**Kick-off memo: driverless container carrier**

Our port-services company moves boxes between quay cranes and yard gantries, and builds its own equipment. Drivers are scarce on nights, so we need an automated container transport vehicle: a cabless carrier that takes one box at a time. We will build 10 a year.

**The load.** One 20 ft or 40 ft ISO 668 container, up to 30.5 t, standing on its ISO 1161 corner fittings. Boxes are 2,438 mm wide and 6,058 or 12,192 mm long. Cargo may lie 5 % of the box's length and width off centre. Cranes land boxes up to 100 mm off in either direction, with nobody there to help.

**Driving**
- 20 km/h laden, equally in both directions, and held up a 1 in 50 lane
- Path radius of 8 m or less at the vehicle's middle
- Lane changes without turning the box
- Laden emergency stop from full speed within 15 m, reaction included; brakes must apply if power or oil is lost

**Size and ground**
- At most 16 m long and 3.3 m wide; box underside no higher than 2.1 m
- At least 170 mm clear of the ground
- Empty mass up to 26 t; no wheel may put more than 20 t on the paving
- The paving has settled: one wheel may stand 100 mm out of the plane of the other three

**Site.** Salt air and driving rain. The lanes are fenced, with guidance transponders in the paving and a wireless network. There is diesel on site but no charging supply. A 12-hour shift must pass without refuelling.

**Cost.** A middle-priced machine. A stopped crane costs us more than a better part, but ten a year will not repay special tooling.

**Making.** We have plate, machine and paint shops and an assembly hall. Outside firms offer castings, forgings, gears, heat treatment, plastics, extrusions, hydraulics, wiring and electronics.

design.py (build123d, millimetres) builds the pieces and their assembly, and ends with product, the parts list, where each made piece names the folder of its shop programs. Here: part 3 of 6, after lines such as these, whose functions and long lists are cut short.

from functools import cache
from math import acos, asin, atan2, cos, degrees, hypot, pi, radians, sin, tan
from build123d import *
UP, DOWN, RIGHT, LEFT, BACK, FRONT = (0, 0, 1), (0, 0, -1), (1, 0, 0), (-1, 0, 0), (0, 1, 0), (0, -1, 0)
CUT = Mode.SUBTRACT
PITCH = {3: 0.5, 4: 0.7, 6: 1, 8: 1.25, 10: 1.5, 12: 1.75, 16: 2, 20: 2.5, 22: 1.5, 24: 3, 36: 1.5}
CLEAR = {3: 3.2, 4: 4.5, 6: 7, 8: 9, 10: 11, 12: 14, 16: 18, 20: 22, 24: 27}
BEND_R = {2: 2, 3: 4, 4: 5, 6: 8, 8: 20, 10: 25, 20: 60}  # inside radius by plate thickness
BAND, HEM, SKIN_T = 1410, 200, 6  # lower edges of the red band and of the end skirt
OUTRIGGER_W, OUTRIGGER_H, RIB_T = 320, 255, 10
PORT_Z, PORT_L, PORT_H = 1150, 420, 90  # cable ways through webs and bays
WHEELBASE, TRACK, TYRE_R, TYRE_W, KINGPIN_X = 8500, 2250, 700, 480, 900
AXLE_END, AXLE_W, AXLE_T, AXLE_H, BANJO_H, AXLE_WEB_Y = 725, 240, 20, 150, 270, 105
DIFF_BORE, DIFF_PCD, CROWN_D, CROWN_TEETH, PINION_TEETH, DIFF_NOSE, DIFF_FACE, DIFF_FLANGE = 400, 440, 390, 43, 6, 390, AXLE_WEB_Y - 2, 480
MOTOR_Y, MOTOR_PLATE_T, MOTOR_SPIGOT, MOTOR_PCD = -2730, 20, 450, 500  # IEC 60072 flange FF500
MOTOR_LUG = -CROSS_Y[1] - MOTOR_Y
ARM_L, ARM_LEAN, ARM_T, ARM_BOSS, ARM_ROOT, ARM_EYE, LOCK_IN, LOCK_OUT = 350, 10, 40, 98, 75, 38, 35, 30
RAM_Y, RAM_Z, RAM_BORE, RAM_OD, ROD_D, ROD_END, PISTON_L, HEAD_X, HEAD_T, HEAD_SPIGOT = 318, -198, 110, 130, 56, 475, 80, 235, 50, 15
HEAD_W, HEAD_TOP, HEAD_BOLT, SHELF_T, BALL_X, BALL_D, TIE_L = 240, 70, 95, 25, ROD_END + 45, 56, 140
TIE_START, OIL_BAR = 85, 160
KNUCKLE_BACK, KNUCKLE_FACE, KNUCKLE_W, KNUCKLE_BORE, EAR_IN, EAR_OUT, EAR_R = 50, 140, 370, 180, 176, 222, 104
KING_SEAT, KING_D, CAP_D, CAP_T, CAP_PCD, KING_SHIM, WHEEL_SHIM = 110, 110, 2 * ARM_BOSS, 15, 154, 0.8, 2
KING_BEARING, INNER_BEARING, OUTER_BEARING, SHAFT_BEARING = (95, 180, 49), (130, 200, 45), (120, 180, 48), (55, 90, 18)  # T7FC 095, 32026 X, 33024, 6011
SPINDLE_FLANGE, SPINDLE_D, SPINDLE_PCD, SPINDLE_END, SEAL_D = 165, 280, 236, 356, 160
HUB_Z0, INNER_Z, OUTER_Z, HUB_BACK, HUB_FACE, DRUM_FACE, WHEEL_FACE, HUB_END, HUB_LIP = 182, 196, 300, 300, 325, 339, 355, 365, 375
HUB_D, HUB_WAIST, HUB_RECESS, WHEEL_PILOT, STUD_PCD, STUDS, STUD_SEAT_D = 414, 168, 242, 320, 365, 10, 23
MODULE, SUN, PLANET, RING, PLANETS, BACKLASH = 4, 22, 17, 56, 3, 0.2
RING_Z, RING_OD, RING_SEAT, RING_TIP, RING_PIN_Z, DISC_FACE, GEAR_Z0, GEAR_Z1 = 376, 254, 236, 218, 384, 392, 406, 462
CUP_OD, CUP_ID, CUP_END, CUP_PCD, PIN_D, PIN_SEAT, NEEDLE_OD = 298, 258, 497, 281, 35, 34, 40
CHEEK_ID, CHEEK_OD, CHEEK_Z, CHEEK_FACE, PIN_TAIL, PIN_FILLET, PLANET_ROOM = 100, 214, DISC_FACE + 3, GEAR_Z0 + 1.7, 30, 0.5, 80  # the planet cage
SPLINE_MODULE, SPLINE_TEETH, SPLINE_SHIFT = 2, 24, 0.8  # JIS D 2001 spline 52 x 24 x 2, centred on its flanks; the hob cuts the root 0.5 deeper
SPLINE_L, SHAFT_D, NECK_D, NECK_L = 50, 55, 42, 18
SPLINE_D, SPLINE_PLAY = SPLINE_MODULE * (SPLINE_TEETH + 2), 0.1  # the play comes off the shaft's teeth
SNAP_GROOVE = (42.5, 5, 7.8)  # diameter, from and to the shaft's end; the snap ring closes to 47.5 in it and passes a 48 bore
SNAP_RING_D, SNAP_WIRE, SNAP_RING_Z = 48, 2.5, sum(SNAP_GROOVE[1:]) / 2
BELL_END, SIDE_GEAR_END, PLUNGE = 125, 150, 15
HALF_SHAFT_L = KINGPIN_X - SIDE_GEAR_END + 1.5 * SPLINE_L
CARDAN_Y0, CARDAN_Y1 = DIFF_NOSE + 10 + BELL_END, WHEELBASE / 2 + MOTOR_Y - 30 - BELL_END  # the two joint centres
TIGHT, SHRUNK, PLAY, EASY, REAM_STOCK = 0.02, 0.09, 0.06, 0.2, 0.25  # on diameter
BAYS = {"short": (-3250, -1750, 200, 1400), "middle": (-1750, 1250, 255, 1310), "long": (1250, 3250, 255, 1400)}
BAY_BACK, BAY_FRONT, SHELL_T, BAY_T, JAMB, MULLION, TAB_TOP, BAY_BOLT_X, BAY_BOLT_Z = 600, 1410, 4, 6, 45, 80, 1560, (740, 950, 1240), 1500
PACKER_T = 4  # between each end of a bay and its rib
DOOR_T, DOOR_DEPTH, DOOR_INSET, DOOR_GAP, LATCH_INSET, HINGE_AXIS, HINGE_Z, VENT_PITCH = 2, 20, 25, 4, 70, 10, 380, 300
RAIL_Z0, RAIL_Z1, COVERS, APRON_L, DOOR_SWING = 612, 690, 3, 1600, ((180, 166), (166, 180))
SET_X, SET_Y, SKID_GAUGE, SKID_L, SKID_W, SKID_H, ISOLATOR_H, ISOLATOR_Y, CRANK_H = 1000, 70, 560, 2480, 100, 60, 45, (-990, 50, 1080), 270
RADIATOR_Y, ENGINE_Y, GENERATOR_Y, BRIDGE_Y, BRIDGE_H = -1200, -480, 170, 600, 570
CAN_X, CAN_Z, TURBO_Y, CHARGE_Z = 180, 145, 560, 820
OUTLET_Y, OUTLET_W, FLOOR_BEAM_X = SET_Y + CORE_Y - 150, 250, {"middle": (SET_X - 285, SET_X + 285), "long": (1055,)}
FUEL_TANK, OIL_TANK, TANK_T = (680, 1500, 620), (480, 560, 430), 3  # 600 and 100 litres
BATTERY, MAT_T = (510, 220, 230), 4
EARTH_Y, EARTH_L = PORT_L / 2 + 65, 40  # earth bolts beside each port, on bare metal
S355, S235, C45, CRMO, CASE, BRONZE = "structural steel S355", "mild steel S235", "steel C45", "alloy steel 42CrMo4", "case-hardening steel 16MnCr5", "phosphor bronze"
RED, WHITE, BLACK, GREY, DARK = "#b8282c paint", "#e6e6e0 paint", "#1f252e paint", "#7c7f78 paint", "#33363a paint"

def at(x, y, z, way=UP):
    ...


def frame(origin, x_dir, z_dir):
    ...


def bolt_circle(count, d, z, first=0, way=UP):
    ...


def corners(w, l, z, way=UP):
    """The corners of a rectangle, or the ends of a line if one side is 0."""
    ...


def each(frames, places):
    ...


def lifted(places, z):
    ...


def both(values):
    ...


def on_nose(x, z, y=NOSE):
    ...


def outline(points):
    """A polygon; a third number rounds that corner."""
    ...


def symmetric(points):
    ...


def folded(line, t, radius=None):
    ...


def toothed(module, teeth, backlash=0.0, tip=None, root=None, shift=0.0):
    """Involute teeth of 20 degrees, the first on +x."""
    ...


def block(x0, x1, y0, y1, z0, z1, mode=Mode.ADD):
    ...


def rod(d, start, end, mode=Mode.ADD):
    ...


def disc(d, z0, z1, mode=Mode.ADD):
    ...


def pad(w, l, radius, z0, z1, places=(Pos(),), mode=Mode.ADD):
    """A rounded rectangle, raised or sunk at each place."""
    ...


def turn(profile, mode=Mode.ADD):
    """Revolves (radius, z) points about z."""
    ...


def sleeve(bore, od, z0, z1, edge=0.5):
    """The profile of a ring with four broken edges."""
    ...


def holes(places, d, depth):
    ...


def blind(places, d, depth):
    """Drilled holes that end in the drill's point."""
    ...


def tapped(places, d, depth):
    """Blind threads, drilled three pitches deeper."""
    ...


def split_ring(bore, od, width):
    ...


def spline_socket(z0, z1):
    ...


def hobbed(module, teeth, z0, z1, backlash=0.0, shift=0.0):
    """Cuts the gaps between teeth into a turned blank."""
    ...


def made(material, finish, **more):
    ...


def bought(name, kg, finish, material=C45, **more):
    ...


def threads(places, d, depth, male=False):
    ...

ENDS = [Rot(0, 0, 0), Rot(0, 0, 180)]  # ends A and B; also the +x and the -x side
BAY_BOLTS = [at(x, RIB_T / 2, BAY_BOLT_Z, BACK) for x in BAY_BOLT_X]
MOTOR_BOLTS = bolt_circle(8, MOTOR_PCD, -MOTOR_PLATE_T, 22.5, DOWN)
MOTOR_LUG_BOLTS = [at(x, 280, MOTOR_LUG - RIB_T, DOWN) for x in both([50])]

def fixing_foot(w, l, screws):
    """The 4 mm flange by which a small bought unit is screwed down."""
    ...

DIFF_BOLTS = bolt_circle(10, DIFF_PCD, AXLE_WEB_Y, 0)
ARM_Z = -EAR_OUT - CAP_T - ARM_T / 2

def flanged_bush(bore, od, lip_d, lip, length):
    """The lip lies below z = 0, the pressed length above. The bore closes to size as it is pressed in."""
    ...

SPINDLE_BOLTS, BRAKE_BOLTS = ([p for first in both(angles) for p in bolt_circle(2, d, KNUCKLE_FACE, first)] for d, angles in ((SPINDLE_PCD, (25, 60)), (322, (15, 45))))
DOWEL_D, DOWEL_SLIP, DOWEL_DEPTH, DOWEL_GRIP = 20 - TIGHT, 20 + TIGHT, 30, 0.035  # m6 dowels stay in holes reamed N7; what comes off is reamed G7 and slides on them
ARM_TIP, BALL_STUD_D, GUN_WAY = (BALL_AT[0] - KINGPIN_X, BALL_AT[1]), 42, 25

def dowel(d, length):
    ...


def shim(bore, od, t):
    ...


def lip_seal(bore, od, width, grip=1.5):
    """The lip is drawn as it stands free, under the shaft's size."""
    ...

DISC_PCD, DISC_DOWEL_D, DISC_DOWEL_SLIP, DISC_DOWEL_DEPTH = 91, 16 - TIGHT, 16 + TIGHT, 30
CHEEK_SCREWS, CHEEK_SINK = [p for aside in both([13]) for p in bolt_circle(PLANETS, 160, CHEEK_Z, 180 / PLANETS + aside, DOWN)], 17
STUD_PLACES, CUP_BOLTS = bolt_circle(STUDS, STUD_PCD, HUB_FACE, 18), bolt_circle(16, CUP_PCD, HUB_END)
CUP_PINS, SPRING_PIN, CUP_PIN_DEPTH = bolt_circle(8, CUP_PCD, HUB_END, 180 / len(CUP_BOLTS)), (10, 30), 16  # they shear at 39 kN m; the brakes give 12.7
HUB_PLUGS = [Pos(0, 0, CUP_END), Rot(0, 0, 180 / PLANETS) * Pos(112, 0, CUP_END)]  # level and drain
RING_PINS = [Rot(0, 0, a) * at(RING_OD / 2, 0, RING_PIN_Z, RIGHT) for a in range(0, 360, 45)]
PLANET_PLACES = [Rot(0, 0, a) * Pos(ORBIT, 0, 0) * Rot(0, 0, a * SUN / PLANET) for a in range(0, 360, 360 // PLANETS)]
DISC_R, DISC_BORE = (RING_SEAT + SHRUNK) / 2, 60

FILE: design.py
@bought("hardened pull dowel ISO 8735 16 x 60, thread M8", 0.09, "steel", "bearing steel 100Cr6")
def make_ring_carrier_dowel():
    with BuildPart() as part:
        dowel(DISC_DOWEL_D + DOWEL_GRIP, 60)
        tapped([at(0, 0, 60)], 8, 16)
    return part.part


@bought("shim rings DIN 988 120 x 150, stacked to set the wheel bearings", 0.1, "steel", "spring steel")
def make_wheel_shim():
    with BuildPart() as part:
        shim(OUTER_BEARING[0], 150, WHEEL_SHIM)
    return part.part


RING_BLANK = [(RING_SEAT / 2 + 0.5, RING_Z), (RING_OD / 2, RING_Z), (RING_OD / 2, GEAR_Z1 - 3), (RING_OD / 2 - 1, GEAR_Z1 - 2), (RING_TIP / 2, GEAR_Z1 - 2), (RING_TIP / 2, DISC_FACE),
              (RING_SEAT / 2, DISC_FACE), (RING_SEAT / 2, RING_Z + 0.5)]


def ring_gaps():
    return toothed(MODULE, RING, -BACKLASH, tip=MODULE * (RING / 2 + 1.25), root=RING_TIP / 2 - 0.5)


@made(CRMO, "steel")
def make_ring_gear():
    with BuildPart() as part:
        turn(RING_BLANK)
        extrude(Pos(0, 0, DISC_FACE) * ring_gaps(), GEAR_Z1 - DISC_FACE, UP, mode=CUT)
        holes(RING_PINS, 10, 12)
    return part.part


SUN_BLANK = sleeve(SPLINE_D - 2 * SPLINE_MODULE, MODULE * (SUN + 2), GEAR_Z0, GEAR_Z1)
PLANET_BLANK = sleeve(NEEDLE_OD - TIGHT, MODULE * (PLANET + 2), GEAR_Z0 + 2, GEAR_Z1 - 0.3)


@made(CASE, "steel")
def make_sun_gear():
    with BuildPart() as part:
        turn(SUN_BLANK)
        hobbed(MODULE, SUN, GEAR_Z0, GEAR_Z1, BACKLASH)
        spline_socket(GEAR_Z0, GEAR_Z1)
    return part.part


@made(CASE, "steel")
def make_planet_gear():
    with BuildPart() as part:
        turn(PLANET_BLANK)
        hobbed(MODULE, PLANET, GEAR_Z0, GEAR_Z1, BACKLASH)
    return part.part


@bought("needle roller bearing 35 x 40 x 50", 0.08, "steel", "bearing steel 100Cr6")
def make_planet_bearing():
    with BuildPart() as part:
        turn(sleeve(PIN_D, NEEDLE_OD, GEAR_Z0 + 4, GEAR_Z1 - 2))
    return part.part


RACE_R, PIN_R, TAIL_R = (PIN_D - 0.04) / 2, (PIN_SEAT + 3 * TIGHT) / 2, (PIN_TAIL + 2 * TIGHT) / 2
PLANET_PIN = [(0, CHEEK_Z - 1), (TAIL_R - 0.5, CHEEK_Z - 1), (TAIL_R, CHEEK_Z), (TAIL_R, CHEEK_FACE, PIN_FILLET), (RACE_R, CHEEK_FACE), (RACE_R, GEAR_Z1), (PIN_R, GEAR_Z1), (PIN_R, CUP_END - 2), (PIN_R - 0.7, CUP_END), (0, CUP_END)]


@made(CASE, "steel")
def make_planet_pin():
    with BuildPart() as part:
        turn(PLANET_PIN)
    return part.part


PLANET_CARRIER = [(CUP_ID / 2 + 2.4, HUB_END), (CUP_OD / 2, HUB_END), (CUP_OD / 2, CUP_END), (0, CUP_END), (0, GEAR_Z1 + 8), (52, GEAR_Z1 + 8), (52, GEAR_Z1),
                  (CUP_ID / 2, GEAR_Z1), (CUP_ID / 2, HUB_END + 4), (CUP_ID / 2 + 2.4, HUB_END + 4)]


@made(CRMO, DARK)
def make_planet_carrier():
    with BuildPart() as part:
        turn(PLANET_CARRIER)
        holes(lifted(CUP_BOLTS, CUP_END - HUB_END), CLEAR[10], CUP_END - HUB_END)
        holes(lifted(PLANET_PLACES, CUP_END), PIN_SEAT, CUP_END - GEAR_Z1)
        holes(HUB_PLUGS, 22, CUP_END - GEAR_Z1)
        holes(lifted(CHEEK_SCREWS, CHEEK_Z - GEAR_Z1), 16, CUP_END - GEAR_Z1)
        blind(each(CUP_PINS, at(0, 0, 0, DOWN)), SPRING_PIN[0], CUP_PIN_DEPTH)
    return part.part


PLANET_CAGE = sleeve(CHEEK_ID, CHEEK_OD, CHEEK_Z, GEAR_Z1, 1)


@made(CRMO, "steel")
def make_planet_cage():
    """The carrier's second cheek, on three posts: each pin is borne at both ends, and shut in between its shoulders. Cage and carrier are bored in line, as a marked set."""
    with BuildPart() as part:
        turn(PLANET_CAGE)
        holes(lifted(PLANET_PLACES, GEAR_Z1), PLANET_ROOM, GEAR_Z1 - CHEEK_FACE)
        with Locations(*lifted(PLANET_PLACES, CHEEK_FACE)):
            CounterSinkHole(PIN_TAIL / 2, PIN_TAIL / 2 + PIN_FILLET, CHEEK_FACE - CHEEK_Z, 90)
        holes(CHEEK_SCREWS, 17, GEAR_Z1 - CHEEK_Z)
        holes(CHEEK_SCREWS, 26, CHEEK_SINK)
    return part.part


@bought("heavy spring pin ISO 8752 10 x 30", 0.012, "blackened steel", "spring steel")
def make_spring_pin():  # as driven in, with its slit closed
    d, length = SPRING_PIN
    with BuildPart() as part:
        dowel(d, length)
        disc(d - 4, 0, length, CUT)
    return part.part


@bought("O-ring 258 x 3, NBR", 0.01, "black rubber", "rubber NBR")
def make_carrier_o_ring():
    with BuildPart() as part:
        Torus(CUP_ID / 2 + 1.2, 1.5)
    return part.part


SUN_BUSH = flanged_bush(SPLINE_D + 1, DISC_BORE, 65, GEAR_Z0 - DISC_FACE - 0.2, 14)


@made(BRONZE, "bronze")
def make_sun_thrust_bush():
    with BuildPart() as part:
        turn(SUN_BUSH)
    return part.part


@bought("circlip DIN 471 45 x 1.75", 0.008, "blackened steel", "spring steel", flexible=True)
def make_sun_circlip():
    with BuildPart() as part:
        split_ring(CLIP_GROOVE[0], 53, 1.75)
    return part.part


BRAKE_PORT = (206, 80, KNUCKLE_FACE - 14)


@bought("hydraulic drum brake 420 x 120, 14000 N m: back plate, shoes, wheel cylinder", 38, DARK)
def make_service_brake():
    plate = KNUCKLE_FACE + 12
    with BuildPart() as part:
        turn([(192, 168), (209, 168), (209, 288), (192, 288)])
        block(-45, 45, -220, 220, plate, 300, CUT)
        turn([(SPINDLE_D / 2 + 0.2, KNUCKLE_FACE), (235, KNUCKLE_FACE), (235, plate), (SPINDLE_D / 2 + 0.2, plate)])
        for y in both([170]):  # wheel cylinder above, anchor below
            block(-30, 30, y - 22, y + 22, plate, 230)
            rod(48, (-68, y, 228), (68, y, 228))
        for x in both(BRAKE_PORT[:1]):
            rod(20, (x, *BRAKE_PORT[1:]), (x, BRAKE_PORT[1], plate))
        holes(lifted(BRAKE_BOLTS, 12), CLEAR[16], 12)
    return part.part


@bought("brake drum 420 x 160", 36, DARK, "cast iron")
def make_brake_drum():
    with BuildPart() as part:
        turn([(210, 160), (234, 160), (234, 180), (226, 188), (226, DRUM_FACE, 12), (WHEEL_PILOT / 2, DRUM_FACE), (WHEEL_PILOT / 2, HUB_FACE), (210, HUB_FACE)])
        holes(lifted(STUD_PLACES, DRUM_FACE - HUB_FACE), 25, DRUM_FACE - HUB_FACE)
    return part.part


@bought("wheel stud M22x1.5 x 90, 10.9, knurled", 0.33, "blackened steel", threads=threads([at(0, 0, 65)], 22, 50, True))
def make_wheel_stud():
    back = HUB_BACK - HUB_FACE
    with BuildPart() as part:
        turn([(0, back - 8), (16, back - 8), (16, back), (11.52, back), (11.52, -2), (11, 0), (11, 64), (10, 65), (0, 65)])
    return part.part


def hexagon(flats, z0, z1, mode=Mode.ADD):
    with BuildSketch(Plane.XY.offset(z0)) as sketch:
        RegularPolygon(flats / 2, 6, major_radius=False)
    extrude(sketch.sketch, z1 - z0, mode=mode)


@bought("wheel nut DIN 74361 M22x1.5 with captive washer", 0.17, "zinc steel", threads=threads([at(0, 0, 27)], 22, 27))
def make_wheel_nut():
    with BuildPart() as part:
        hexagon(32, 0, 27)
        disc(43, 0, 7)
        disc(22, 0, 27, CUT)
    return part.part


# A wheel carries 13.5 t under a centred container, and 16.7 t if its load lies 5 % off both ways
WHEEL = "port wheel: tyre 480/95 R25 (load index 206, 17 t, loaded radius 700) on a disc rim 11.25-25"
WHEEL_MID, RIM_R, RIM_HALF, RIM_LIP = TRACK / 2 - KINGPIN_X, 317.5, 143, 368


@bought(WHEEL, 135, DARK, S355)
def make_rim():
    flange = [(306, RIM_HALF + 25), (330, RIM_HALF + 25), (335, RIM_HALF + 14), (RIM_LIP, RIM_HALF + 20), (RIM_LIP, RIM_HALF), (RIM_R, RIM_HALF)]
    with BuildPart() as part:
        turn([(r, WHEEL_MID - w) for r, w in flange] + [(r, WHEEL_MID + w) for r, w in flange[::-1]])
        turn([(WHEEL_PILOT / 2, DRUM_FACE), (310, DRUM_FACE), (310, WHEEL_FACE), (WHEEL_PILOT / 2, WHEEL_FACE)])
        holes(lifted(STUD_PLACES, WHEEL_FACE - HUB_FACE), 25, 16)
        holes(bolt_circle(5, 525, WHEEL_FACE), 50, 16)
    return part.part


@bought(WHEEL, 310, "black rubber", "rubber NR")
def make_tyre():  # round at its loaded radius; its free radius is 773.5
    grooves = [(TYRE_R - deep, w + across) for w in (112, 38) for deep, across in ((0, 10), (28, 6), (28, -6), (0, -10))]
    outside = [(RIM_R, RIM_HALF), (RIM_LIP + 2, RIM_HALF), (470, TYRE_W / 2, 120), (610, TYRE_W / 2, 200), (TYRE_R, TYRE_W / 2 - 45, 40), *grooves]
    inside = [(630, TYRE_W / 2 - 50, 100), (475, TYRE_W / 2 - 35, 80), (RIM_LIP, RIM_HALF - 40), (RIM_R, RIM_HALF - 40)]
    with BuildPart() as part:
        turn([(r, WHEEL_MID - w, *rest) for r, w, *rest in inside + outside] + [(r, WHEEL_MID + w, *rest) for r, w, *rest in (inside + outside)[::-1]])
    return part.part


# ======== Drive line
def splined_shaft(d, length):
    """The profile of a shaft with a spline at each end; the necks let the hob run out."""
    end = [(0, 0), (SPLINE_D / 2 - 1, 0), (SPLINE_D / 2, 1), (SPLINE_D / 2, SPLINE_L), (NECK_D / 2, SPLINE_L + 10), (NECK_D / 2, SPLINE_L + 10 + NECK_L), (d / 2, SPLINE_L + 24 + NECK_L)]
    return end + [(r, length - z) for r, z in end[::-1]]


def splines(length):
    for z in (0, length - SPLINE_L - 10):
        hobbed(SPLINE_MODULE, SPLINE_TEETH, z, z + SPLINE_L + 10, SPLINE_PLAY, SPLINE_SHIFT)


def snap_groove(end, way):
    """The snap ring's groove in a shaft that runs one way from its end."""
    return SNAP_GROOVE[0], *sorted(end + way * z for z in SNAP_GROOVE[1:])


def spline_end(shoulder, way):
    """The splined end of a bought shaft."""
    extrude(Pos(0, 0, shoulder) * toothed(SPLINE_MODULE, SPLINE_TEETH, SPLINE_PLAY, shift=SPLINE_SHIFT), SPLINE_L, (0, 0, way))
    groove(*snap_groove(shoulder + way * SPLINE_L, -way))


def joint_socket(end, way):
    """A splined bore with the groove into which the snap ring springs."""
    spline_socket(*sorted((end, end + way * SPLINE_L)))
    disc(SNAP_RING_D + SNAP_WIRE, *snap_groove(end, way)[1:], CUT)


STUB_Z, CARDAN_L = BELL_END - SPLINE_L, CARDAN_Y1 - CARDAN_Y0 + SPLINE_L
STUB_L = GEAR_Z1 - STUB_Z
HALF_SHAFT, CARDAN_SHAFT = splined_shaft(SHAFT_D + TIGHT, HALF_SHAFT_L), splined_shaft(SHAFT_D + 1, CARDAN_L)
STUB_SHAFT = splined_shaft(SHAFT_D - PLAY, STUB_L)[:-1] + [(22.5, STUB_L), (22.5, STUB_L + 6.5), (21.5, STUB_L + 7.5), (0, STUB_L + 7.5)]
CLIP_GROOVE = (42.5, STUB_L, STUB_L + 1.85)  # DIN 471, shaft 45


@made(CRMO, "steel")
def make_half_shaft():
    with BuildPart() as part:
        turn(HALF_SHAFT)
        groove(*snap_groove(0, 1))
        groove(*snap_groove(HALF_SHAFT_L, -1))
        splines(HALF_SHAFT_L)
    return part.part


@made(CRMO, DARK)
def make_cardan_shaft():
    with BuildPart() as part:
        turn(CARDAN_SHAFT)
        groove(*snap_groove(0, 1))
        groove(*snap_groove(CARDAN_L, -1))
        splines(CARDAN_L)
    return part.part


def groove(d, z0, z1):
    turn([(d / 2, z0), (d, z0), (d, z1), (d / 2, z1)], CUT)


@made(CRMO, "steel")
def make_stub_shaft():
    with BuildPart() as part:
        turn(STUB_SHAFT)
        groove(*snap_groove(0, 1))
        groove(*CLIP_GROOVE)
        splines(STUB_L)
    return part.part


@bought("ball bearing 6011-2RS, 55 x 90 x 18", 0.2, "steel", "bearing steel 100Cr6")
def make_shaft_bearing_inner_ring():
    bore, _, width = SHAFT_BEARING
    with BuildPart() as part:
        turn([(bore / 2, 0), (34, 0), (34, 4), (40, 6), (40, width - 6), (34, width - 4), (34, width), (bore / 2, width)])
    return part.part


@bought("ball bearing 6011-2RS, 55 x 90 x 18", 0.19, "steel", "bearing steel 100Cr6")
def make_shaft_bearing_outer_ring():
    _, od, width = SHAFT_BEARING
    with BuildPart() as part:
        turn([(od / 2, 0), (34.05, 0), (34.05, 3.95), (40.05, 5.95), (40.05, width - 5.95), (34.05, width - 3.95), (34.05, width), (od / 2, width)])
    return part.part


CV_JOINT = "constant-velocity universal joint, six balls, 38 degrees, 6000 N m, sealed"
CV_R, CV_BALL, CV_BALLS = 56, 13, [Rot(0, 0, 60 * k) for k in range(6)]


@bought(CV_JOINT, 9, "blackened steel", CASE)
def make_joint_bell():
    waist, flare = CV_BALL + 0.9, CV_BALL + 17.5
    with BuildPart(mode=Mode.PRIVATE) as tracks:
        with BuildSketch(*[Plane(place * frame((30, 0, 0), BACK, RIGHT)) for place in CV_BALLS]):
            Polygon(*symmetric([(flare, -50), (waist, 0), (flare, 50)]), align=None)
        extrude(amount=50)
        Sphere(CV_R + CV_BALL + 1, mode=Mode.INTERSECT)
    with BuildPart() as part:
        turn([(0, -20), (80, -20), (80, 45), (40, 85), (40, BELL_END), (0, BELL_END)])
        Sphere(CV_R, mode=CUT)
        add(tracks.part, mode=CUT)
        joint_socket(BELL_END - SPLINE_L, 1)
    return part.part


def star():
    Sphere(CV_R - 0.15)
    block(-CV_R, CV_R, -CV_R, CV_R, -SPLINE_L / 2, SPLINE_L / 2, Mode.INTERSECT)
    with Locations(*each(CV_BALLS, at(CV_R, 0, 0, RIGHT))):
        Sphere(CV_BALL)
    joint_socket(SPLINE_L / 2, -1)


@bought(CV_JOINT, 3, "steel", CASE)
def make_joint_star():
    with BuildPart() as part:
        star()
    return part.part


PLUNGE_JOINT = "plunging constant-velocity universal joint, six balls, 15 mm each way, 6000 N m, sealed"


@bought(PLUNGE_JOINT, 9, "blackened steel", CASE)
def make_plunge_bell():
    """Its straight tracks take up the axle's end float and rocking, and the frame's weld tolerance."""
    deep = SPLINE_L / 2 + PLUNGE
    with BuildPart() as part:
        turn([(0, -deep), (80, -deep), (80, 50), (40, 85), (40, BELL_END), (0, BELL_END)])
        disc(2 * CV_R, -deep, deep, CUT)
        holes(each(CV_BALLS, Pos(CV_R, 0, deep)), 2 * CV_BALL + 1, 2 * deep)
        joint_socket(BELL_END - SPLINE_L, 1)
    return part.part


@bought(PLUNGE_JOINT, 3, "steel", CASE)
def make_plunge_star():
    with BuildPart() as part:
        star()
    return part.part


@bought("round wire snap ring DIN 7993 B 48, wire 2.5", 0.005, "blackened steel", "spring steel", flexible=True)
def make_joint_snap_ring():
    with BuildPart() as part:
        revolve(Plane.XZ * Pos(SNAP_RING_D / 2, 0) * Face(Wire.make_circle(SNAP_WIRE / 2)), Axis.Z, 330)
    return part.part


DIFFERENTIAL = "bevel gearbox with differential 43:6, crown wheel 390, with speed pickup"
BEVEL = PINION_TEETH / CROWN_TEETH
PICKUP = (0, 125, 330)


@bought(DIFFERENTIAL, 70, DARK, "ductile iron")
def make_differential_carrier():  # the flange is bedded on liquid gasket
    spigot = (DIFF_BORE - PLAY) / 2
    with BuildPart() as part:
        turn([(spigot, AXLE_WEB_Y - 10), (spigot, DIFF_FACE), (DIFF_FLANGE / 2, DIFF_FACE), (DIFF_FLANGE / 2, AXLE_WEB_Y + 20), (198, AXLE_WEB_Y + 20), (175, 180), (85, 250), (75, DIFF_NOSE),
              (30.05, DIFF_NOSE), (30.05, 215), (90, 215), (160, 165), (185, AXLE_WEB_Y - 10)])
        for side in (1, -1):
            rod(150, (side * 115, 0, 0), (side * 148, 0, 0))
            block(side * 115, side * 148, -60, 60, 0, 195)
        rod(110.1, (-150, 0, 0), (150, 0, 0), CUT)
        rod(24, (0, 60, PICKUP[2]), PICKUP)
        holes(lifted(DIFF_BOLTS, 20), CLEAR[16], AXLE_WEB_Y + 20 - DIFF_FACE)
    return part.part


@bought(DIFFERENTIAL, 62, "steel", CASE)
def make_crown_wheel():
    rim = CROWN_D / 2
    with BuildPart() as part:
        turn([(40.05, -148), (55, -148), (55, -114.9), (80, -114.9), (100, -70), (rim - 15, -70), (rim, -40), (rim, -rim * BEVEL - 0.2), (135, -135 * BEVEL - 0.2), (135, -45), (100, -45), (100, 70),
              (80, 114.9), (55, 114.9), (55, 148), (40.05, 148), (40.05, 70.1), (72, 70.1), (72, -70.1), (40.05, -70.1)])
    return part.part


@bought(DIFFERENTIAL, 5, "steel", CASE)
def make_side_gear():
    with BuildPart() as part:
        turn([(0, 30), (45, 30), (71.5, 52), (71.5, 70), (40, 70), (40, SIDE_GEAR_END), (0, SIDE_GEAR_END)])
        joint_socket(SIDE_GEAR_END - SPLINE_L, 1)
    return part.part


@bought(DIFFERENTIAL, 8, "steel", CASE)
def make_bevel_pinion():
    shoulder = CARDAN_Y0 - BELL_END
    with BuildPart() as part:
        turn([(0, 135), (135 * BEVEL, 135), (CROWN_D / 2 * BEVEL, CROWN_D / 2), (25, 205), (40, 205), (40, 214.9), (30, 214.9), (30, shoulder), (0, shoulder)])
        spline_end(shoulder, 1)
    return part.part


MOTOR = "induction traction motor 400 V 75 kW, 500 N m, 1000 N m peak, 1950 rpm"
MOTOR_L, PARK_L = 800, 130
PARK_BOLTS, MOTOR_ENCODER_SCREWS = bolt_circle(4, 330, MOTOR_L, 45), corners(0, 110, 0)
MOTOR_PORT, PARK_LEAD_Z, ENCODER_LEAD_Z = (0, 330, 400), MOTOR_L + 70, MOTOR_L + PARK_L + 35
COWL_R, COWL_T, COWL_Z0, COWL_Z1 = 248, 2, MOTOR_LUG - 30, 1180
COWL_SCREWS, BLOWER_PORT = [Rot(0, 0, a) * at(COWL_R, 0, MOTOR_LUG + 15, RIGHT) for a in range(45, 360, 90)], (0, COWL_R + 50, COWL_Z1 - 110)

@bought(MOTOR, 370, "#3d5a78 paint", "cast iron", threads=threads(lifted(MOTOR_BOLTS, -MOTOR_PLATE_T), 16, 24) + threads(lifted(MOTOR_LUG_BOLTS, -RIB_T), 16, 34) + threads(PARK_BOLTS, 12, 22)
        + threads(COWL_SCREWS, 8, 18))
def make_motor_stator():
    with BuildPart() as part:
        turn([(0, -5), (MOTOR_SPIGOT / 2, -5), (MOTOR_SPIGOT / 2, 0), (275, 0), (275, 24), (215, 24), (215, MOTOR_L - 20), (195, MOTOR_L), (0, MOTOR_L)])
        with BuildSketch(Plane.XY.offset(70)):
            with PolarLocations(225, 20, 9):
                Rectangle(36, 10)
        extrude(amount=MOTOR_LUG - 40)
        pad(30, 30, 8, -40, 0, COWL_SCREWS)
        block(-110, 110, 200, MOTOR_PORT[1], MOTOR_PORT[2] - 120, MOTOR_PORT[2] + 120)
        block(-80, 80, 190, 310, MOTOR_LUG, MOTOR_LUG + 40)
        disc(65.1, -5, MOTOR_L, CUT)
        disc(272, 139.9, 640.1, CUT)
        holes(lifted(MOTOR_BOLTS, -MOTOR_PLATE_T), 16, 24)
        holes(lifted(MOTOR_LUG_BOLTS, -RIB_T), 16, 34)
        holes(PARK_BOLTS, 12, 22)
        holes(COWL_SCREWS, 8, 18)
    return part.part


@bought(MOTOR, 170, "steel")
def make_motor_rotor():
    with BuildPart() as part:
        disc(65, -30, MOTOR_L + PARK_L - 20)
        disc(270, 140, 640)
        disc(16, MOTOR_L, MOTOR_L + PARK_L + 35)
        spline_end(-30, -1)
    return part.part


@bought("spring-applied parking brake 1000 N m, 24 V 120 W", 48, DARK, threads=threads(lifted(MOTOR_ENCODER_SCREWS, MOTOR_L + PARK_L), 6, 12))
def make_parking_brake():
    with BuildPart() as part:
        disc(365, MOTOR_L, MOTOR_L + 12)
        disc(290, MOTOR_L, MOTOR_L + PARK_L)
        disc(65.4, MOTOR_L, MOTOR_L + PARK_L, CUT)
        holes(lifted(PARK_BOLTS, 12), CLEAR[12], 12)
        holes(lifted(MOTOR_ENCODER_SCREWS, MOTOR_L + PARK_L), 6, 12)
    return part.part


@bought("hollow-shaft encoder 1024 lines, 24 V", 0.6, "aluminium", "aluminium 6061-T6")
def make_motor_encoder():
    with BuildPart() as part:
        fixing_foot(50, 132, MOTOR_ENCODER_SCREWS)
        disc(88, 0, 55)
        disc(16.4, 0, 40, CUT)
    return part.part


@bought("forced-cooling fan unit IC416 with cowl and guard, 400 V 370 W, 1800 m3/h, IP66", 16, "#3d5a78 paint", S235)
def make_motor_fan():
    """Blows over brake and encoder and along the ribs at 12 m/s, at any travel speed: 4.8 kW of losses warm the case by 40 K."""
    outside, mouth = COWL_R + COWL_T + 1, 210
    with BuildPart() as part:
        revolve(Plane.XZ * folded([(outside, COWL_Z0), (outside, COWL_Z1 - 40), (mouth, COWL_Z1), (0, COWL_Z1)], COWL_T, 20), Axis.Z)
        with BuildSketch(Plane.XY.offset(COWL_Z1)):
            with GridLocations(0, 12, 1, 31):
                Rectangle(2 * mouth, 9)
            Circle(mouth - 15, mode=Mode.INTERSECT)
            Rectangle(20, 2 * mouth, mode=CUT)
        extrude(amount=-COWL_T, mode=CUT)
        disc(140, COWL_Z1 - 150, COWL_Z1)
        with Locations(*[Rot(0, 0, a) * Pos(145, 0, COWL_Z1 - 100) * Rot(30, 0, 0) for a in range(0, 360, 72)]):
            Box(180, 80, 3)
        block(-45, 45, COWL_R - 3, BLOWER_PORT[1], BLOWER_PORT[2] - 45, BLOWER_PORT[2] + 45)
        block(-100, 100, 0, outside, COWL_Z0, MOTOR_LUG + 45, CUT)  # round the motor's lug
        pad(30, 30, 8, 0, 4, COWL_SCREWS)
        holes(lifted(COWL_SCREWS, 4), CLEAR[8], 4)
        for z in (PARK_LEAD_Z, ENCODER_LEAD_Z):  # grommets
            rod(30, (0, COWL_R - 2, z), (0, outside + 3, z))
            rod(10, (0, COWL_R - 2, z), (0, outside + 3, z), CUT)
    return part.part


# ======== Steering cylinder and links: z along the rod from the cylinder's middle, y up
RAM_SIDES = each([Pos(0, RAM_Y, RAM_Z)], each(ENDS, frame((0, 0, 0), BACK, RIGHT)))
HEAD_OUT, HEAD_FOOT, HEAD_IN = HEAD_X + HEAD_T, -BANJO_H - RAM_Z, HEAD_X - HEAD_SPIGOT
STAY_RODS, HEAD_BOLTS = corners(132, 88, HEAD_OUT), [at(x, HEAD_FOOT, HEAD_X + HEAD_T / 2, FRONT) for x in both([HEAD_BOLT])]
RAM_PORT = at(0, HEAD_TOP, HEAD_X + HEAD_T / 2, BACK)
ROD_SEAL, WIPER, BARREL_GROOVE, OIL_WAY = (ROD_D, 68, 10), (ROD_D, 66, 8), (116, 124.4, 2.3), (9, 45, 44)
RAM_GAP, STRIP_T, PORT_DEPTH, ROD_FILLET, ROD_FLATS = 0.4, 1.5, 20, 4, (50, 9)  # rod and piston run on guide strips, clear of the iron by this gap on diameter
ROD_GUIDE_GROOVE, ROD_SEAL_GROOVE = (ROD_D + 2 * STRIP_T, HEAD_IN + 7, HEAD_IN + 32), (ROD_SEAL[1], HEAD_IN + 38, HEAD_IN + 49)  # closed grooves; the guide lies in the oil
BARREL = sleeve(RAM_BORE, RAM_OD, -HEAD_X, HEAD_X, 1)
PISTON_R, PISTON_BOSS = (RAM_BORE - RAM_GAP) / 2, 38  # at full lock the boss lands on the head and leaves the oil way open
PISTON_GROOVE = (RAM_BORE - 15, -3, 3)
PISTON_GUIDE_GROOVES = [(RAM_BORE - 2 * STRIP_T, z - 7.5, z + 7.5) for z in both([17])]
ROD_R, ROD_SHOULDER, ROD_THREAD = (ROD_D - PLAY) / 2, PISTON_L / 2, 44
HALF_ROD = [(PISTON_R, ROD_SHOULDER - 6), (PISTON_R - 1, ROD_SHOULDER - 5), (PISTON_BOSS, ROD_SHOULDER - 5), (PISTON_BOSS, ROD_SHOULDER), (ROD_R, ROD_SHOULDER, ROD_FILLET), (ROD_R, ROD_END - 4), (ROD_D / 2 - 1.5, ROD_END), (0, ROD_END)]
PISTON_ROD, ROD_MOUTHS = [(r, -z, *radius) for r, z, *radius in HALF_ROD[::-1]] + HALF_ROD, [at(0, 0, ROD_END), at(0, 0, -ROD_END, DOWN)]
TIE_ROD = sleeve(36, 58, 0, TIE_L, 1)


@made(S355, DARK)
def make_cylinder_barrel():
    with BuildPart() as part:
        turn(BARREL)
    return part.part


@made("ductile iron", DARK)
def make_cylinder_head():
    inner, outer, deep = BARREL_GROOVE
    spigot = RAM_BORE / 2 - PLAY / 2
    with BuildPart() as part:
        block(-HEAD_W / 2, HEAD_W / 2, HEAD_FOOT, HEAD_TOP, HEAD_X, HEAD_OUT)
        turn([(0, HEAD_IN), (spigot - 1, HEAD_IN), (spigot, HEAD_IN + 1), (spigot, HEAD_X), (0, HEAD_X)])
        turn([(inner / 2, HEAD_X), (outer / 2, HEAD_X), (outer / 2, HEAD_X + deep), (inner / 2, HEAD_X + deep)], CUT)
        disc(ROD_D + RAM_GAP, HEAD_IN, HEAD_OUT, CUT)
        chamfer(part.edges().group_by(Axis.Z)[0].sort_by(SortBy.RADIUS)[0], ROD_FILLET)
        disc(*ROD_GUIDE_GROOVE, CUT)
        disc(*ROD_SEAL_GROOVE, CUT)
        disc(WIPER[1], HEAD_OUT - WIPER[2], HEAD_OUT, CUT)
        holes(STAY_RODS, CLEAR[16], HEAD_T)
        tapped(HEAD_BOLTS, 24, 40)
        tapped([RAM_PORT], 22, PORT_DEPTH)  # ISO 9974 port M22x1.5
        blind([at(0, OIL_WAY[1], HEAD_IN, DOWN)], OIL_WAY[0], OIL_WAY[2])
    return part.part


@made(CRMO, "chrome", threads=threads(ROD_MOUTHS, 36, ROD_THREAD))
def make_piston_rod():
    """One piece with its piston, so that no joint carries the tie rods' side load: 2 kN m, or 116 MPa, with half the force in each link."""
    with BuildPart() as part:
        turn(PISTON_ROD)
        for sizes in (PISTON_GROOVE, *PISTON_GUIDE_GROOVES):
            groove(*sizes)
        holes(ROD_MOUTHS, 36, ROD_THREAD)
        holes(ROD_MOUTHS, 36 - PITCH[36], ROD_THREAD + 6)
        for y in both([ROD_FLATS[0] / 2]):
            for way in (1, -1):
                block(-ROD_D, ROD_D, y, 2 * y, way * (ROD_END - ROD_FLATS[1]), way * ROD_END, CUT)
    return part.part


@bought("piston seal 110 x 95 x 6, NBR with a PTFE ring, 250 bar", 0.02, "black rubber", "rubber NBR")
def make_piston_seal():
    with BuildPart() as part:
        turn(sleeve(PISTON_GROOVE[0], RAM_BORE + 2.2, -2.7, 2.7, 1.5))
    return part.part


@bought("split rod guide ring 56 x 59 x 25, fabric composite", 0.008, "#6a7f8c plastic", "phenolic laminate", flexible=True)
def make_rod_guide_ring():
    d, z0, z1 = ROD_GUIDE_GROOVE
    with BuildPart() as part:
        split_ring(ROD_D + 2 * PLAY, d, z1 - z0 - EASY)
    return part.part


@bought("split piston guide ring 110 x 107 x 15, fabric composite", 0.01, "#6a7f8c plastic", "phenolic laminate", flexible=True)
def make_piston_guide_ring():
    d, z0, z1 = PISTON_GUIDE_GROOVES[0]
    with BuildPart() as part:
        split_ring(d, RAM_BORE - 3 * PLAY, z1 - z0 - EASY)
    return part.part


@bought("O-ring 118 x 3, NBR", 0.005, "black rubber", "rubber NBR")
def make_barrel_o_ring():
    with BuildPart() as part:
        Torus(60.5, 1.5)
    return part.part


@bought("rod lip seal 56 x 68 x 10, NBR, 250 bar", 0.02, "black rubber", "rubber NBR")
def make_rod_seal():
    with BuildPart() as part:
        lip_seal(*ROD_SEAL)
    return part.part


@bought("rod wiper 56 x 66 x 8, NBR in a steel case", 0.02, "black rubber", "rubber NBR")
def make_rod_wiper():
    with BuildPart() as part:
        lip_seal(*WIPER)
    return part.part


@bought("hose union ISO 9974 M22x1.5", 0.1, "zinc steel", threads=threads([Pos()], 22, 14, True))
def make_hose_union():
    with BuildPart() as part:
        disc(22, -14, 35)
        hexagon(27, 0, 14)
        disc(12, -14, 35, CUT)
    return part.part


@made(C45, DARK)
def make_tie_rod():
    with BuildPart() as part:
        turn(TIE_ROD)
    return part.part


@bought("thin nut ISO 8675 M36x1.5", 0.19, "zinc steel", threads=threads([at(0, 0, 18)], 36, 18))
def make_tie_rod_nut():
    with BuildPart() as part:
        hexagon(55, 0, 18)
        disc(36, 0, 18, CUT)
    return part.part


AXIAL_JOINT, ROD_END_JOINT = "axial ball joint M36x1.5, ball 56, with boot", "tie rod end ball joint M36x1.5, ball 56, with boot"
STUD_SEAT = ARM_Z + ARM_T / 2 - RAM_Z


@bought(AXIAL_JOINT, 1.8, "blackened steel", CRMO, threads=threads([at(0, 0, ROD_END - BALL_X)], 36, 40, True))
def make_axial_joint_socket():
    with BuildPart() as part:
        disc(36, ROD_END - BALL_X - 40, 0)
        disc(80, ROD_END - BALL_X, 12)
        Sphere(BALL_D / 2 + 0.08, mode=CUT)
    return part.part


@bought(AXIAL_JOINT, 1.5, "steel", CRMO, threads=threads([at(0, 0, TIE_START + 50)], 36, 75, True))
def make_axial_joint_ball():
    with BuildPart() as part:
        Sphere(BALL_D / 2)
        disc(36, 0, TIE_START + 50)
    return part.part


@bought(ROD_END_JOINT, 3, "blackened steel", CRMO, threads=threads([at(0, 0, -TIE_START - 50, DOWN)], 36, 75, True))
def make_rod_end_socket():
    with BuildPart() as part:
        rod(88, (0, -15, 0), (0, 38, 0))
        disc(36, -TIE_START - 50, -38)
        Sphere(BALL_D / 2 + 0.08, rotation=(90, 0, 0), mode=CUT)
    return part.part


@bought(ROD_END_JOINT, 1.6, "steel", CRMO, threads=threads([at(0, 0, STUD_SEAT - ARM_T + 3)], 36, 27, True))
def make_rod_end_ball():
    with BuildPart() as part:
        Sphere(BALL_D / 2)
        turn([(0, STUD_SEAT - ARM_T - 24), (18, STUD_SEAT - ARM_T - 24), (18, STUD_SEAT - ARM_T + 3), (BALL_STUD_D / 2 - 0.02, STUD_SEAT - ARM_T + 5), (BALL_STUD_D / 2 - 0.02, STUD_SEAT),
              (32, STUD_SEAT), (32, STUD_SEAT + 8), (20, -24), (20, 0), (0, 0)])
    return part.part


# ======== Equipment bays, each about its own middle in y
def bay_size(bay):
    """Half the length over the end walls, the floor and the roof."""
    y0, y1, floor, roof = BAYS[bay]
    return (y1 - y0 - RIB_T) / 2 - PACKER_T, floor, roof


def bay_shell(side, bay):
    half, floor, roof = bay_size(bay)
    front = BAY_FRONT - BAY_T
    extrude(Plane.XZ * folded([(front, roof), (BAY_BACK, roof), (BAY_BACK, floor), (front, floor)], SHELL_T), half - BAY_T, both=True)
    pad(PORT_L, PORT_H, 40, -SHELL_T, 0, [on_wall(0, PORT_Z)], CUT)
    holes([on_wall(EARTH_Y, PORT_Z)], CLEAR[12], SHELL_T)
    holes([floor_drain(bay)], 22.5, SHELL_T)
    for places, d in ((FLOOR_HOLES[bay][side], CLEAR[12]), (wall_studs(side, bay), 8)):
        if places:
            holes(places, d, SHELL_T)


def bay_wall(bay):
    _, floor, roof = bay_size(bay)
    front, a, b = BAY_FRONT - BAY_T, BAY_BOLT_X[0] - 60, BAY_BOLT_X[-1] + 50
    extrude(Plane.XZ * outline([(BAY_BACK, floor, 9), (front, floor), (front, roof), (b, roof, 20), (b, TAB_TOP, 20), (a, TAB_TOP, 20), (a, roof, 20), (BAY_BACK, roof, 9)]), BAY_T / 2, both=True)
    holes(BAY_BOLTS, CLEAR[16] + 2 * (bay == "middle"), RIB_T)


def on_front(y, z, out=0):
    return frame((BAY_FRONT + out, y, z), BACK, RIGHT)


def on_wall(y, z):
    return frame((BAY_BACK + SHELL_T, y, z), BACK, RIGHT)


def on_floor(bay, x, y):
    return Pos(x, y, BAYS[bay][2] + SHELL_T)


def floor_drain(bay):
    return on_floor(bay, 900, bay_size(bay)[0] - 160)


def bay_front(bay, openings):
    half, floor, roof = bay_size(bay)
    wide = (2 * half - 2 * JAMB - MULLION * (openings - 1)) / openings
    pad(2 * half, roof - floor, 3, -BAY_T, 0, [on_front(0, (floor + roof) / 2)])
    pad(wide, roof - floor - 2 * JAMB, 15, -BAY_T, 0, [on_front((k - (openings - 1) / 2) * (wide + MULLION), (floor + roof) / 2) for k in range(openings)], CUT)


def door_size(bay):
    half, floor, roof = bay_size(bay)
    return half - DOOR_INSET - DOOR_GAP, roof - floor - 30


def door(bay):
    """A pan with four flanges: x from the hinged edge, z outward."""
    w, h = door_size(bay)
    relief = BEND_R[DOOR_T] + 2 * DOOR_T
    extrude(Plane.XZ * folded([(w, 1), (w, DOOR_DEPTH), (0, DOOR_DEPTH), (0, 1)], DOOR_T), h / 2 - relief, both=True)
    extrude(Plane.YZ.offset(w / 2) * folded([(h / 2, 1), (h / 2, DOOR_DEPTH), (-h / 2, DOOR_DEPTH), (-h / 2, 1)], DOOR_T), w / 2 - relief, both=True)
    holes([Pos(w - LATCH_INSET, 0, DOOR_DEPTH)], 22.5, DOOR_T)


# ---- What stands in the bays
CASES = {  # wall-mounted units: width, height, depth
    "Navigation computer": (320, 260, 150), "Gyro": (120, 120, 90), "Vehicle controller": (220, 200, 90), "Safety controller": (180, 200, 120), "Fuse box": (220, 240, 100),
    "Main contactor": (200, 300, 260), "Rectifier": (380, 560, 300), "Brake chopper": (200, 400, 260), "Inverter": (380, 560, 300), "Charger": (300, 260, 140), "Valve block": (300, 200, 200),
    "Branch breakers": (140, 200, 260), "Battery switch": (200, 200, 160), "Fuel filter": (140, 300, 150)}
CASE_TOP = 960
WALL_UNITS = {  # side, bay, places along it
    "Navigation computer": (0, "short", [-490]), "Gyro": (0, "short", [-200]), "Vehicle controller": (0, "short", [160]), "Safety controller": (0, "short", [450]),
    "Main contactor": (0, "long", [-830]), "Rectifier": (0, "long", [-510]), "Brake chopper": (0, "long", [-180]), "Inverter": (0, "long", [280, 720]),
    "Charger": (1, "short", [-400]), "Fuse box": (1, "short", [450]), "Valve block": (1, "long", [290]),
    "Branch breakers": (0, "long", [5]), "Battery switch": (1, "short", [190]), "Fuel filter": (1, "middle", [1000])}
ACCUMULATORS = [on_wall(y, 680) for y in (540, 700, 860)]
ACCUMULATOR_STUDS = corners(90, 540, 0)
SKID_AT = on_floor("middle", SET_X, SET_Y) * Pos(0, 0, ISOLATOR_H + SKID_H)  # top of the skid
ISOLATORS = [on_floor("middle", SET_X + x, SET_Y + y) for x in both([SKID_GAUGE / 2]) for y in ISOLATOR_Y]
ENGINE_FEET, GENERATOR_FEET, RADIATOR_FEET = corners(SKID_GAUGE, 800, 0), each([Pos(0, 700, 0)], corners(SKID_GAUGE, 0, 0)), corners(SKID_GAUGE, 0, 0)
SET_FEET = each([Pos(0, ENGINE_Y, 0)], ENGINE_FEET) + each([Pos(0, GENERATOR_Y, 0)], GENERATOR_FEET) + each([Pos(0, RADIATOR_Y + 110, 0)], RADIATOR_FEET)
CANS = [Pos(x, BRIDGE_Y, BRIDGE_H) for x in (CAN_X, -CAN_X)]  # silencer outboard, air filter inboard
CAN_BOLTS = corners(60, 160, 0, DOWN)
PIPE_D, PIPE_WALL, PIPE_R, PIPE_ALONG, PIPE_DOWN, PIPE_IN = 88.9, 3, 180, 400, 600, 160  # the tail pipe runs along, down and then out of the vehicle's side
PIPE_FROM = CANS[0] * Pos(0, 280, CAN_Z)
PIPE_WAY = [(0, 0, 0), (0, PIPE_ALONG, 0), (-PIPE_IN, PIPE_ALONG, -PIPE_DOWN), (BAY_FRONT + 15 - SET_X - CAN_X, PIPE_ALONG, -PIPE_DOWN)]
PIPE_MOUTH, STAY_BOLT = (PIPE_FROM * Pos(*PIPE_WAY[-1])).position, Pos(SKID_GAUGE / 2, 1170, 0)
FUEL_AT, OIL_AT, PUMP_AT = on_floor("middle", 1000, 0), on_floor("long", 1000, -500), on_floor("long", 1180, 500)
PUMP_BOLTS = corners(250, 250, 0, DOWN)
BATTERIES = [on_floor("short", 1050, y) for y in both([370])]
CLAMP_BOLTS = corners(0, BATTERY[1] + 90, 0)
GAS_WAY = Pos(-BATTERY[0] / 2 - 60, 0, 0)  # each battery's vent hose leaves through the floor


def tank_bolts(size):
    return corners(size[0] - 100, size[1] + 80, 0)


def case_places(name):
    return [on_wall(y, CASE_TOP - CASES[name][1] / 2) for y in WALL_UNITS[name][2]]


def case_studs(name):
    w, h, depth = CASES[name]
    return corners(w - 50 if depth > 150 else 0, h + 60, 0)


def wall_studs(side, bay):
    """Each unit hangs on studs in its bay's back wall, and its nuts go on from the door."""
    studs = [p for name, where in WALL_UNITS.items() if where[:2] == (side, bay) for p in each(case_places(name), case_studs(name))]
    return studs + each(ACCUMULATORS, ACCUMULATOR_STUDS) * ((side, bay) == OIL_BAY)


ENGINE_BAY, FUEL_BAY, OIL_BAY = (0, "middle"), (1, "middle"), (1, "long")
SHELLS = {"short": ("Short bay shell", "Battery bay shell"), "middle": ("Middle bay shell", "Fuel bay shell"), "long": ("Long bay shell", "Oil bay shell")}  # by side
FLOOR_HOLES = {"short": ([], each(BATTERIES, CLAMP_BOLTS)), "middle": (ISOLATORS, each([FUEL_AT], tank_bolts(FUEL_TANK))),
               "long": ([], each([OIL_AT], tank_bolts(OIL_TANK)) + lifted(each([PUMP_AT], PUMP_BOLTS), SHELL_T))}
FAN_AT, FAN_W, FAN_SCREWS = frame((1130, -550, BAYS["long"][3] - SHELL_T), RIGHT, DOWN), 320, corners(360, 360, 0)  # under the roof
COOLANT_WAYS = [on_wall(SET_Y + ENGINE_Y + y, 880) for y in (-400, 280)]  # to and from the brake resistor
MIDDLE_HALF, MIDDLE_FLOOR, MIDDLE_ROOF = bay_size("middle")
COVER_PITCH = (2 * MIDDLE_HALF - 10) / COVERS
COVER_SIZE, GRILLE_SIZE = (COVER_PITCH - 8, RAIL_Z0 - MIDDLE_FLOOR + 10), (2 * MIDDLE_HALF - 18, MIDDLE_ROOF - RAIL_Z1 + 10)
LOWER_COVERS = [on_front((k - 1) * COVER_PITCH, MIDDLE_FLOOR + 8 + COVER_SIZE[1] / 2) for k in range(COVERS)]
GRILLE_AT = on_front(0, MIDDLE_ROOF - 8 - GRILLE_SIZE[1] / 2)
COVER_SCREWS = corners(COVER_SIZE[0] - 200, COVER_SIZE[1] - 20, 0)
GRILLE_SCREWS = corners(GRILLE_SIZE[0] - 200, GRILLE_SIZE[1] - 20, 0) + corners(GRILLE_SIZE[0] / 3, GRILLE_SIZE[1] - 20, 0)
FRONT_SCREWS = each(LOWER_COVERS, COVER_SCREWS) + each([GRILLE_AT], GRILLE_SCREWS)
RAIL_AT, RAIL_SCREWS = on_front(0, (RAIL_Z0 + RAIL_Z1) / 2), corners(2 * MIDDLE_HALF - 50, 0, 0)


@made(S235, WHITE)
def make_short_bay_shell():
    with BuildPart() as part:
        bay_shell(0, "short")
    return part.part


@made(S235, WHITE)
def make_battery_bay_shell():
    with BuildPart() as part:
        bay_shell(1, "short")
        holes(each(BATTERIES, GAS_WAY), 20, SHELL_T)
    return part.part


DRAIN_WAY = on_floor("middle", SET_X, SET_Y + ENGINE_Y)  # under the drain plug of the sump or the fuel tank


@made(S235, WHITE)
def make_middle_bay_shell():
    with BuildPart() as part:
        bay_shell(*ENGINE_BAY)
        for w, l, place in ((420, OUTLET_W, on_floor("middle", SET_X, OUTLET_Y)), (740, OUTLET_W, Pos(SET_X, OUTLET_Y, MIDDLE_ROOF))):
            pad(w, l, 30, -SHELL_T, 0, [place], CUT)  # the radiator's air leaves here and by the grille, away from the motors
        holes(COOLANT_WAYS, 70, SHELL_T)
        holes([DRAIN_WAY], 120, SHELL_T)
    return part.part


@made(S235, WHITE)
def make_fuel_bay_shell():
    with BuildPart() as part:
        bay_shell(*FUEL_BAY)
        holes([DRAIN_WAY], 120, SHELL_T)
    return part.part


def fan_shell(side):
    bay_shell(side, "long")
    pad(FAN_W + 4, FAN_W + 4, 32, -SHELL_T, 0, [FAN_AT], CUT)
    holes(each([FAN_AT], FAN_SCREWS), 6, SHELL_T)


@made(S235, WHITE)
def make_long_bay_shell():
    with BuildPart() as part:
        fan_shell(0)
    return part.part


@made(S235, WHITE)
def make_oil_bay_shell():
    with BuildPart() as part:
        fan_shell(1)
    return part.part


def floor_beam(bay):
    """A channel under the floor from wall to wall, with a socket's way to each screw above it."""
    extrude(Plane.XZ * folded([(-70, 0), (-70, -50), (70, -50), (70, 0)], 6), bay_size(bay)[0] - BAY_T, both=True)
    holes([Pos(0, p.position.Y, 0) for side in FLOOR_HOLES[bay] for p in side if abs(p.position.X - FLOOR_BEAM_X[bay][0]) < 70], 50, 50)


@made(S355, DARK)
def make_middle_floor_beam():
    with BuildPart() as part:
        floor_beam("middle")
    return part.part


@made(S355, DARK)
def make_long_floor_beam():
    with BuildPart() as part:
        floor_beam("long")
    return part.part


@made(S235, WHITE)
def make_short_bay_wall():
    with BuildPart() as part:
        bay_wall("short")
    return part.part


@made(S235, WHITE)
def make_middle_bay_wall():
    with BuildPart() as part:
        bay_wall("middle")
    return part.part


@made(S235, WHITE)
def make_long_bay_wall():
    with BuildPart() as part:
        bay_wall("long")
    return part.part


@made(S235, WHITE)
def make_short_bay_front():
    with BuildPart() as part:
        bay_front("short", 2)
    return part.part


def on_rail(place):
    return RAIL_Z0 - 10 < place.position.Z < RAIL_Z1 + 10


@made(S235, WHITE)
def make_middle_bay_front():
    with BuildPart() as part:
        bay_front("middle", 1)
        holes([p for p in FRONT_SCREWS if not on_rail(p)] + each([RAIL_AT], RAIL_SCREWS), 6, BAY_T)
    return part.part


@made(S235, WHITE)
def make_long_bay_front():
    with BuildPart() as part:
        bay_front("long", 2)
    return part.part


@made(S235, WHITE)
def make_cover_rail():
    """Lies in the opening and takes the covers' screws; it comes out with its strap to let the generator set through."""
    with BuildPart() as part:
        pad(2 * (MIDDLE_HALF - JAMB) - 4, RAIL_Z1 - RAIL_Z0 + 20, 3, -BAY_T, 0, [RAIL_AT])
        holes([p for p in FRONT_SCREWS if on_rail(p)], 6, BAY_T)
    return part.part


@made(S235, WHITE)
def make_rail_strap():
    with BuildPart() as part:
        pad(2 * MIDDLE_HALF - 18, 32, 3, 0, BAY_T)
        holes(lifted(RAIL_SCREWS, BAY_T), CLEAR[6] + 1, BAY_T)
    return part.part


def lower_cover():
    pad(*COVER_SIZE, 8, 0, 3)
    pad(110, 11, 5, 0, 3, [Pos(0, 40, 0)], CUT)
    holes(lifted(COVER_SCREWS, 3), CLEAR[6], 3)


@made(S235, WHITE)
def make_lower_cover():
    with BuildPart() as part:
        lower_cover()
    return part.part


@made(S235, WHITE)
def make_exhaust_cover():
    x, y, _ = (LOWER_COVERS[-1].inverse() * SKID_AT * Pos(PIPE_MOUTH)).position
    with BuildPart() as part:
        lower_cover()
        holes([Pos(x, y, 3)], 140, 3)  # round the tail pipe
    return part.part


def grille_slots(columns, pitch, middle, length):
    with Locations((middle, 0)), GridLocations(pitch, 30, columns, 18):
        Box(length, 11, 10, mode=CUT)


def grille(columns, pitch, middle=0):
    pad(*GRILLE_SIZE, 8, 0, 3)
    holes(lifted(GRILLE_SCREWS, 3), CLEAR[6], 3)
    grille_slots(columns, pitch, middle, 305)


@made(S235, "#c4c3c0 paint")
def make_grille():
    with BuildPart() as part:
        grille(8, 330, 125)
        grille_slots(1, 0, OUTLET_Y + 15, OUTLET_W - 25)  # beside the radiator's hot side
    return part.part


@made(S235, "#c4c3c0 paint")
def make_fuel_grille():
    with BuildPart() as part:
        grille(2, 2520)
        pad(300, 280, 40, 0, 3, [Pos(0, 70, 0)], CUT)  # for the fuel nozzle
    return part.part


@made(S235, WHITE)
def make_bay_apron():
    with BuildPart() as part:
        extrude(Plane.XZ * folded([(BAY_FRONT - 60, HEM), (BAY_FRONT - 2, HEM), (BAY_FRONT - 2, MIDDLE_FLOOR)], 3), APRON_L / 2, both=True)
    return part.part


DOOR_VENTS = [Pos(door_size("long")[0] / 2, k * VENT_PITCH) for k in (-1, 0, 1)]
BATTERY_VENTS = [Pos(door_size("short")[0] / 2, z) for z in both([1.5 * VENT_PITCH])]
DOOR_BREATHER, DOOR_INSIDE = Pos(door_size("short")[0] / 2, door_size("short")[1] / 2 - 50, DOOR_DEPTH), DOOR_DEPTH - DOOR_T


@made(S235, WHITE)
def make_breather_door():
    with BuildPart() as part:
        door("short")
        holes([DOOR_BREATHER], 22.5, DOOR_T)
    return part.part


@made(S235, WHITE)
def make_plain_door():
    with BuildPart() as part:
        door("short")
    return part.part


def vent_slots(places):
    with BuildSketch(*[Plane(p).offset(DOOR_DEPTH) for p in places]) as slots:
        with GridLocations(0, 20, 1, 7):
            Rectangle(360, 10)
    extrude(slots.sketch, -DOOR_T, mode=CUT)


@made(S235, WHITE)
def make_vented_door():
    with BuildPart() as part:
        door("long")
        vent_slots(DOOR_VENTS)
    return part.part


@made(S235, WHITE)
def make_battery_door():  # the two give 500 cm2 low and 500 high, where EN 62485-2 asks 60
    with BuildPart() as part:
        door("short")
        vent_slots(BATTERY_VENTS)
    return part.part


def seal_frame(w, h, wide, z0, z1, place=Pos()):
    pad(w, h, wide + 10, z0, z1, [place])
    pad(w - 2 * wide, h - 2 * wide, 10, z0, z1, [place], CUT)


def door_gasket(bay):
    """As it stands free: the shut door squeezes it by 3.5."""
    w, h = door_size(bay)
    seal_frame(w - 10, h - 10, 14, DOOR_INSIDE - 21.5, DOOR_INSIDE, Pos(w / 2, 0))


GASKET = "self-adhesive door gasket 14 x 21.5, hollow D profile, EPDM"


@bought(GASKET + ", 3.7 m", 0.3, "black rubber", "rubber EPDM")
def make_short_door_gasket():
    with BuildPart() as part:
        door_gasket("short")
    return part.part


@bought(GASKET + ", 4.1 m", 0.33, "black rubber", "rubber EPDM")
def make_long_door_gasket():
    with BuildPart() as part:
        door_gasket("long")
    return part.part


@bought("rain louvre 400 x 170 with a slide-in filter mat, IP55", 0.5, "dark grey plastic", "ASA")
def make_vent_louvre():
    with BuildPart() as part:
        pad(400, 170, 8, -30, 0)
        with BuildSketch(Plane.YZ):
            with GridLocations(20, 0, 7, 1):
                Polygon((-6, 0), (10, -30), (22, -30), (6, 0), align=None)
        extrude(amount=180, both=True, mode=CUT)
    return part.part


@bought("hooded enclosure breather M22x1.5, IP66", 0.04, "black plastic", "PA6", threads=threads([Pos()], 22, 10, True))
def make_door_breather():
    with BuildPart() as part:
        turn([(0, -10), (11, -10), (11, 0), (28, 0), (28, 30, 10), (0, 30)])
    return part.part


@bought("roof extractor fan 400 V 180 W, 1500 m3/h, IP55", 9, GREY, S235)
def make_roof_fan():  # it draws through the doors' louvres; 6 kW of losses warm the air by 12 K
    """Pushed up through the roof and screwed from below, so that it is changed through the door."""
    with BuildPart() as part:
        pad(FAN_W, FAN_W, 30, -120, 0)
        fixing_foot(400, 400, FAN_SCREWS)
        pad(240, 10, 4, -10, 0, [Rot(0, 0, 90 * k) * on_nose(0, -z, -FAN_W / 2) for k in range(4) for z in (40, 60, 80, 100)], CUT)
        for d in range(100, 280, 30):  # finger guard
            turn(sleeve(d, d + 20, -6, 5), CUT)
    return part.part


HINGE, LATCH = "weld-on hinge 16 x 100 with grease nipple", "quarter-turn latch with square key, IP65"


@bought(HINGE, 0.09, WHITE, S235)
def make_hinge_pin_half():
    with BuildPart() as part:
        rod(16, (0, -50, 0), (0, -0.1, 0))
        block(-3, 3, -50, -0.1, -HINGE_AXIS, 0)
        rod(9, (0, -1, 0), (0, 20, 0))  # the door lifts off within the 25 under the edge beam
    return part.part


@bought(HINGE, 0.07, WHITE, S235)
def make_hinge_cup_half():
    with BuildPart() as part:
        rod(16, (0, 0, 0), (0, 50, 0))
        block(0, HINGE_AXIS, 0, 50, -3, 3)
        rod(9.1, (0, 0, 0), (0, 21, 0), CUT)
    return part.part


@bought(LATCH, 0.05, "chrome", "zinc", threads=threads([at(0, 0, DOOR_DEPTH + 7)], 22, 9, True))
def make_latch_body():
    with BuildPart() as part:
        disc(22, -BAY_T + 0.1, DOOR_DEPTH + 7)
        disc(30, DOOR_DEPTH - 6, DOOR_DEPTH - DOOR_T)
        disc(12.1, -BAY_T, DOOR_DEPTH + 7, CUT)
    return part.part


@bought(LATCH, 0.05, "zinc steel", S235)
def make_latch_cam():
    with BuildPart() as part:
        disc(12, -BAY_T, DOOR_DEPTH + 2)
        block(-4, 4, -4, 4, DOOR_DEPTH, DOOR_DEPTH + 8)
        extrude(Plane.YZ.offset(-11) * outline(symmetric([(6, -BAY_T - 4), (17, -BAY_T - 9), (19, -BAY_T - 5.5), (7, -BAY_T)])), 62, RIGHT)  # its wings draw the door onto the gasket
    return part.part


@bought("panel nut M22x1.5", 0.01, "chrome", "zinc", threads=threads([at(0, 0, 5)], 22, 5))
def make_latch_nut():
    with BuildPart() as part:
        hexagon(27, 0, 5)
        disc(22, 0, 5, CUT)
    return part.part
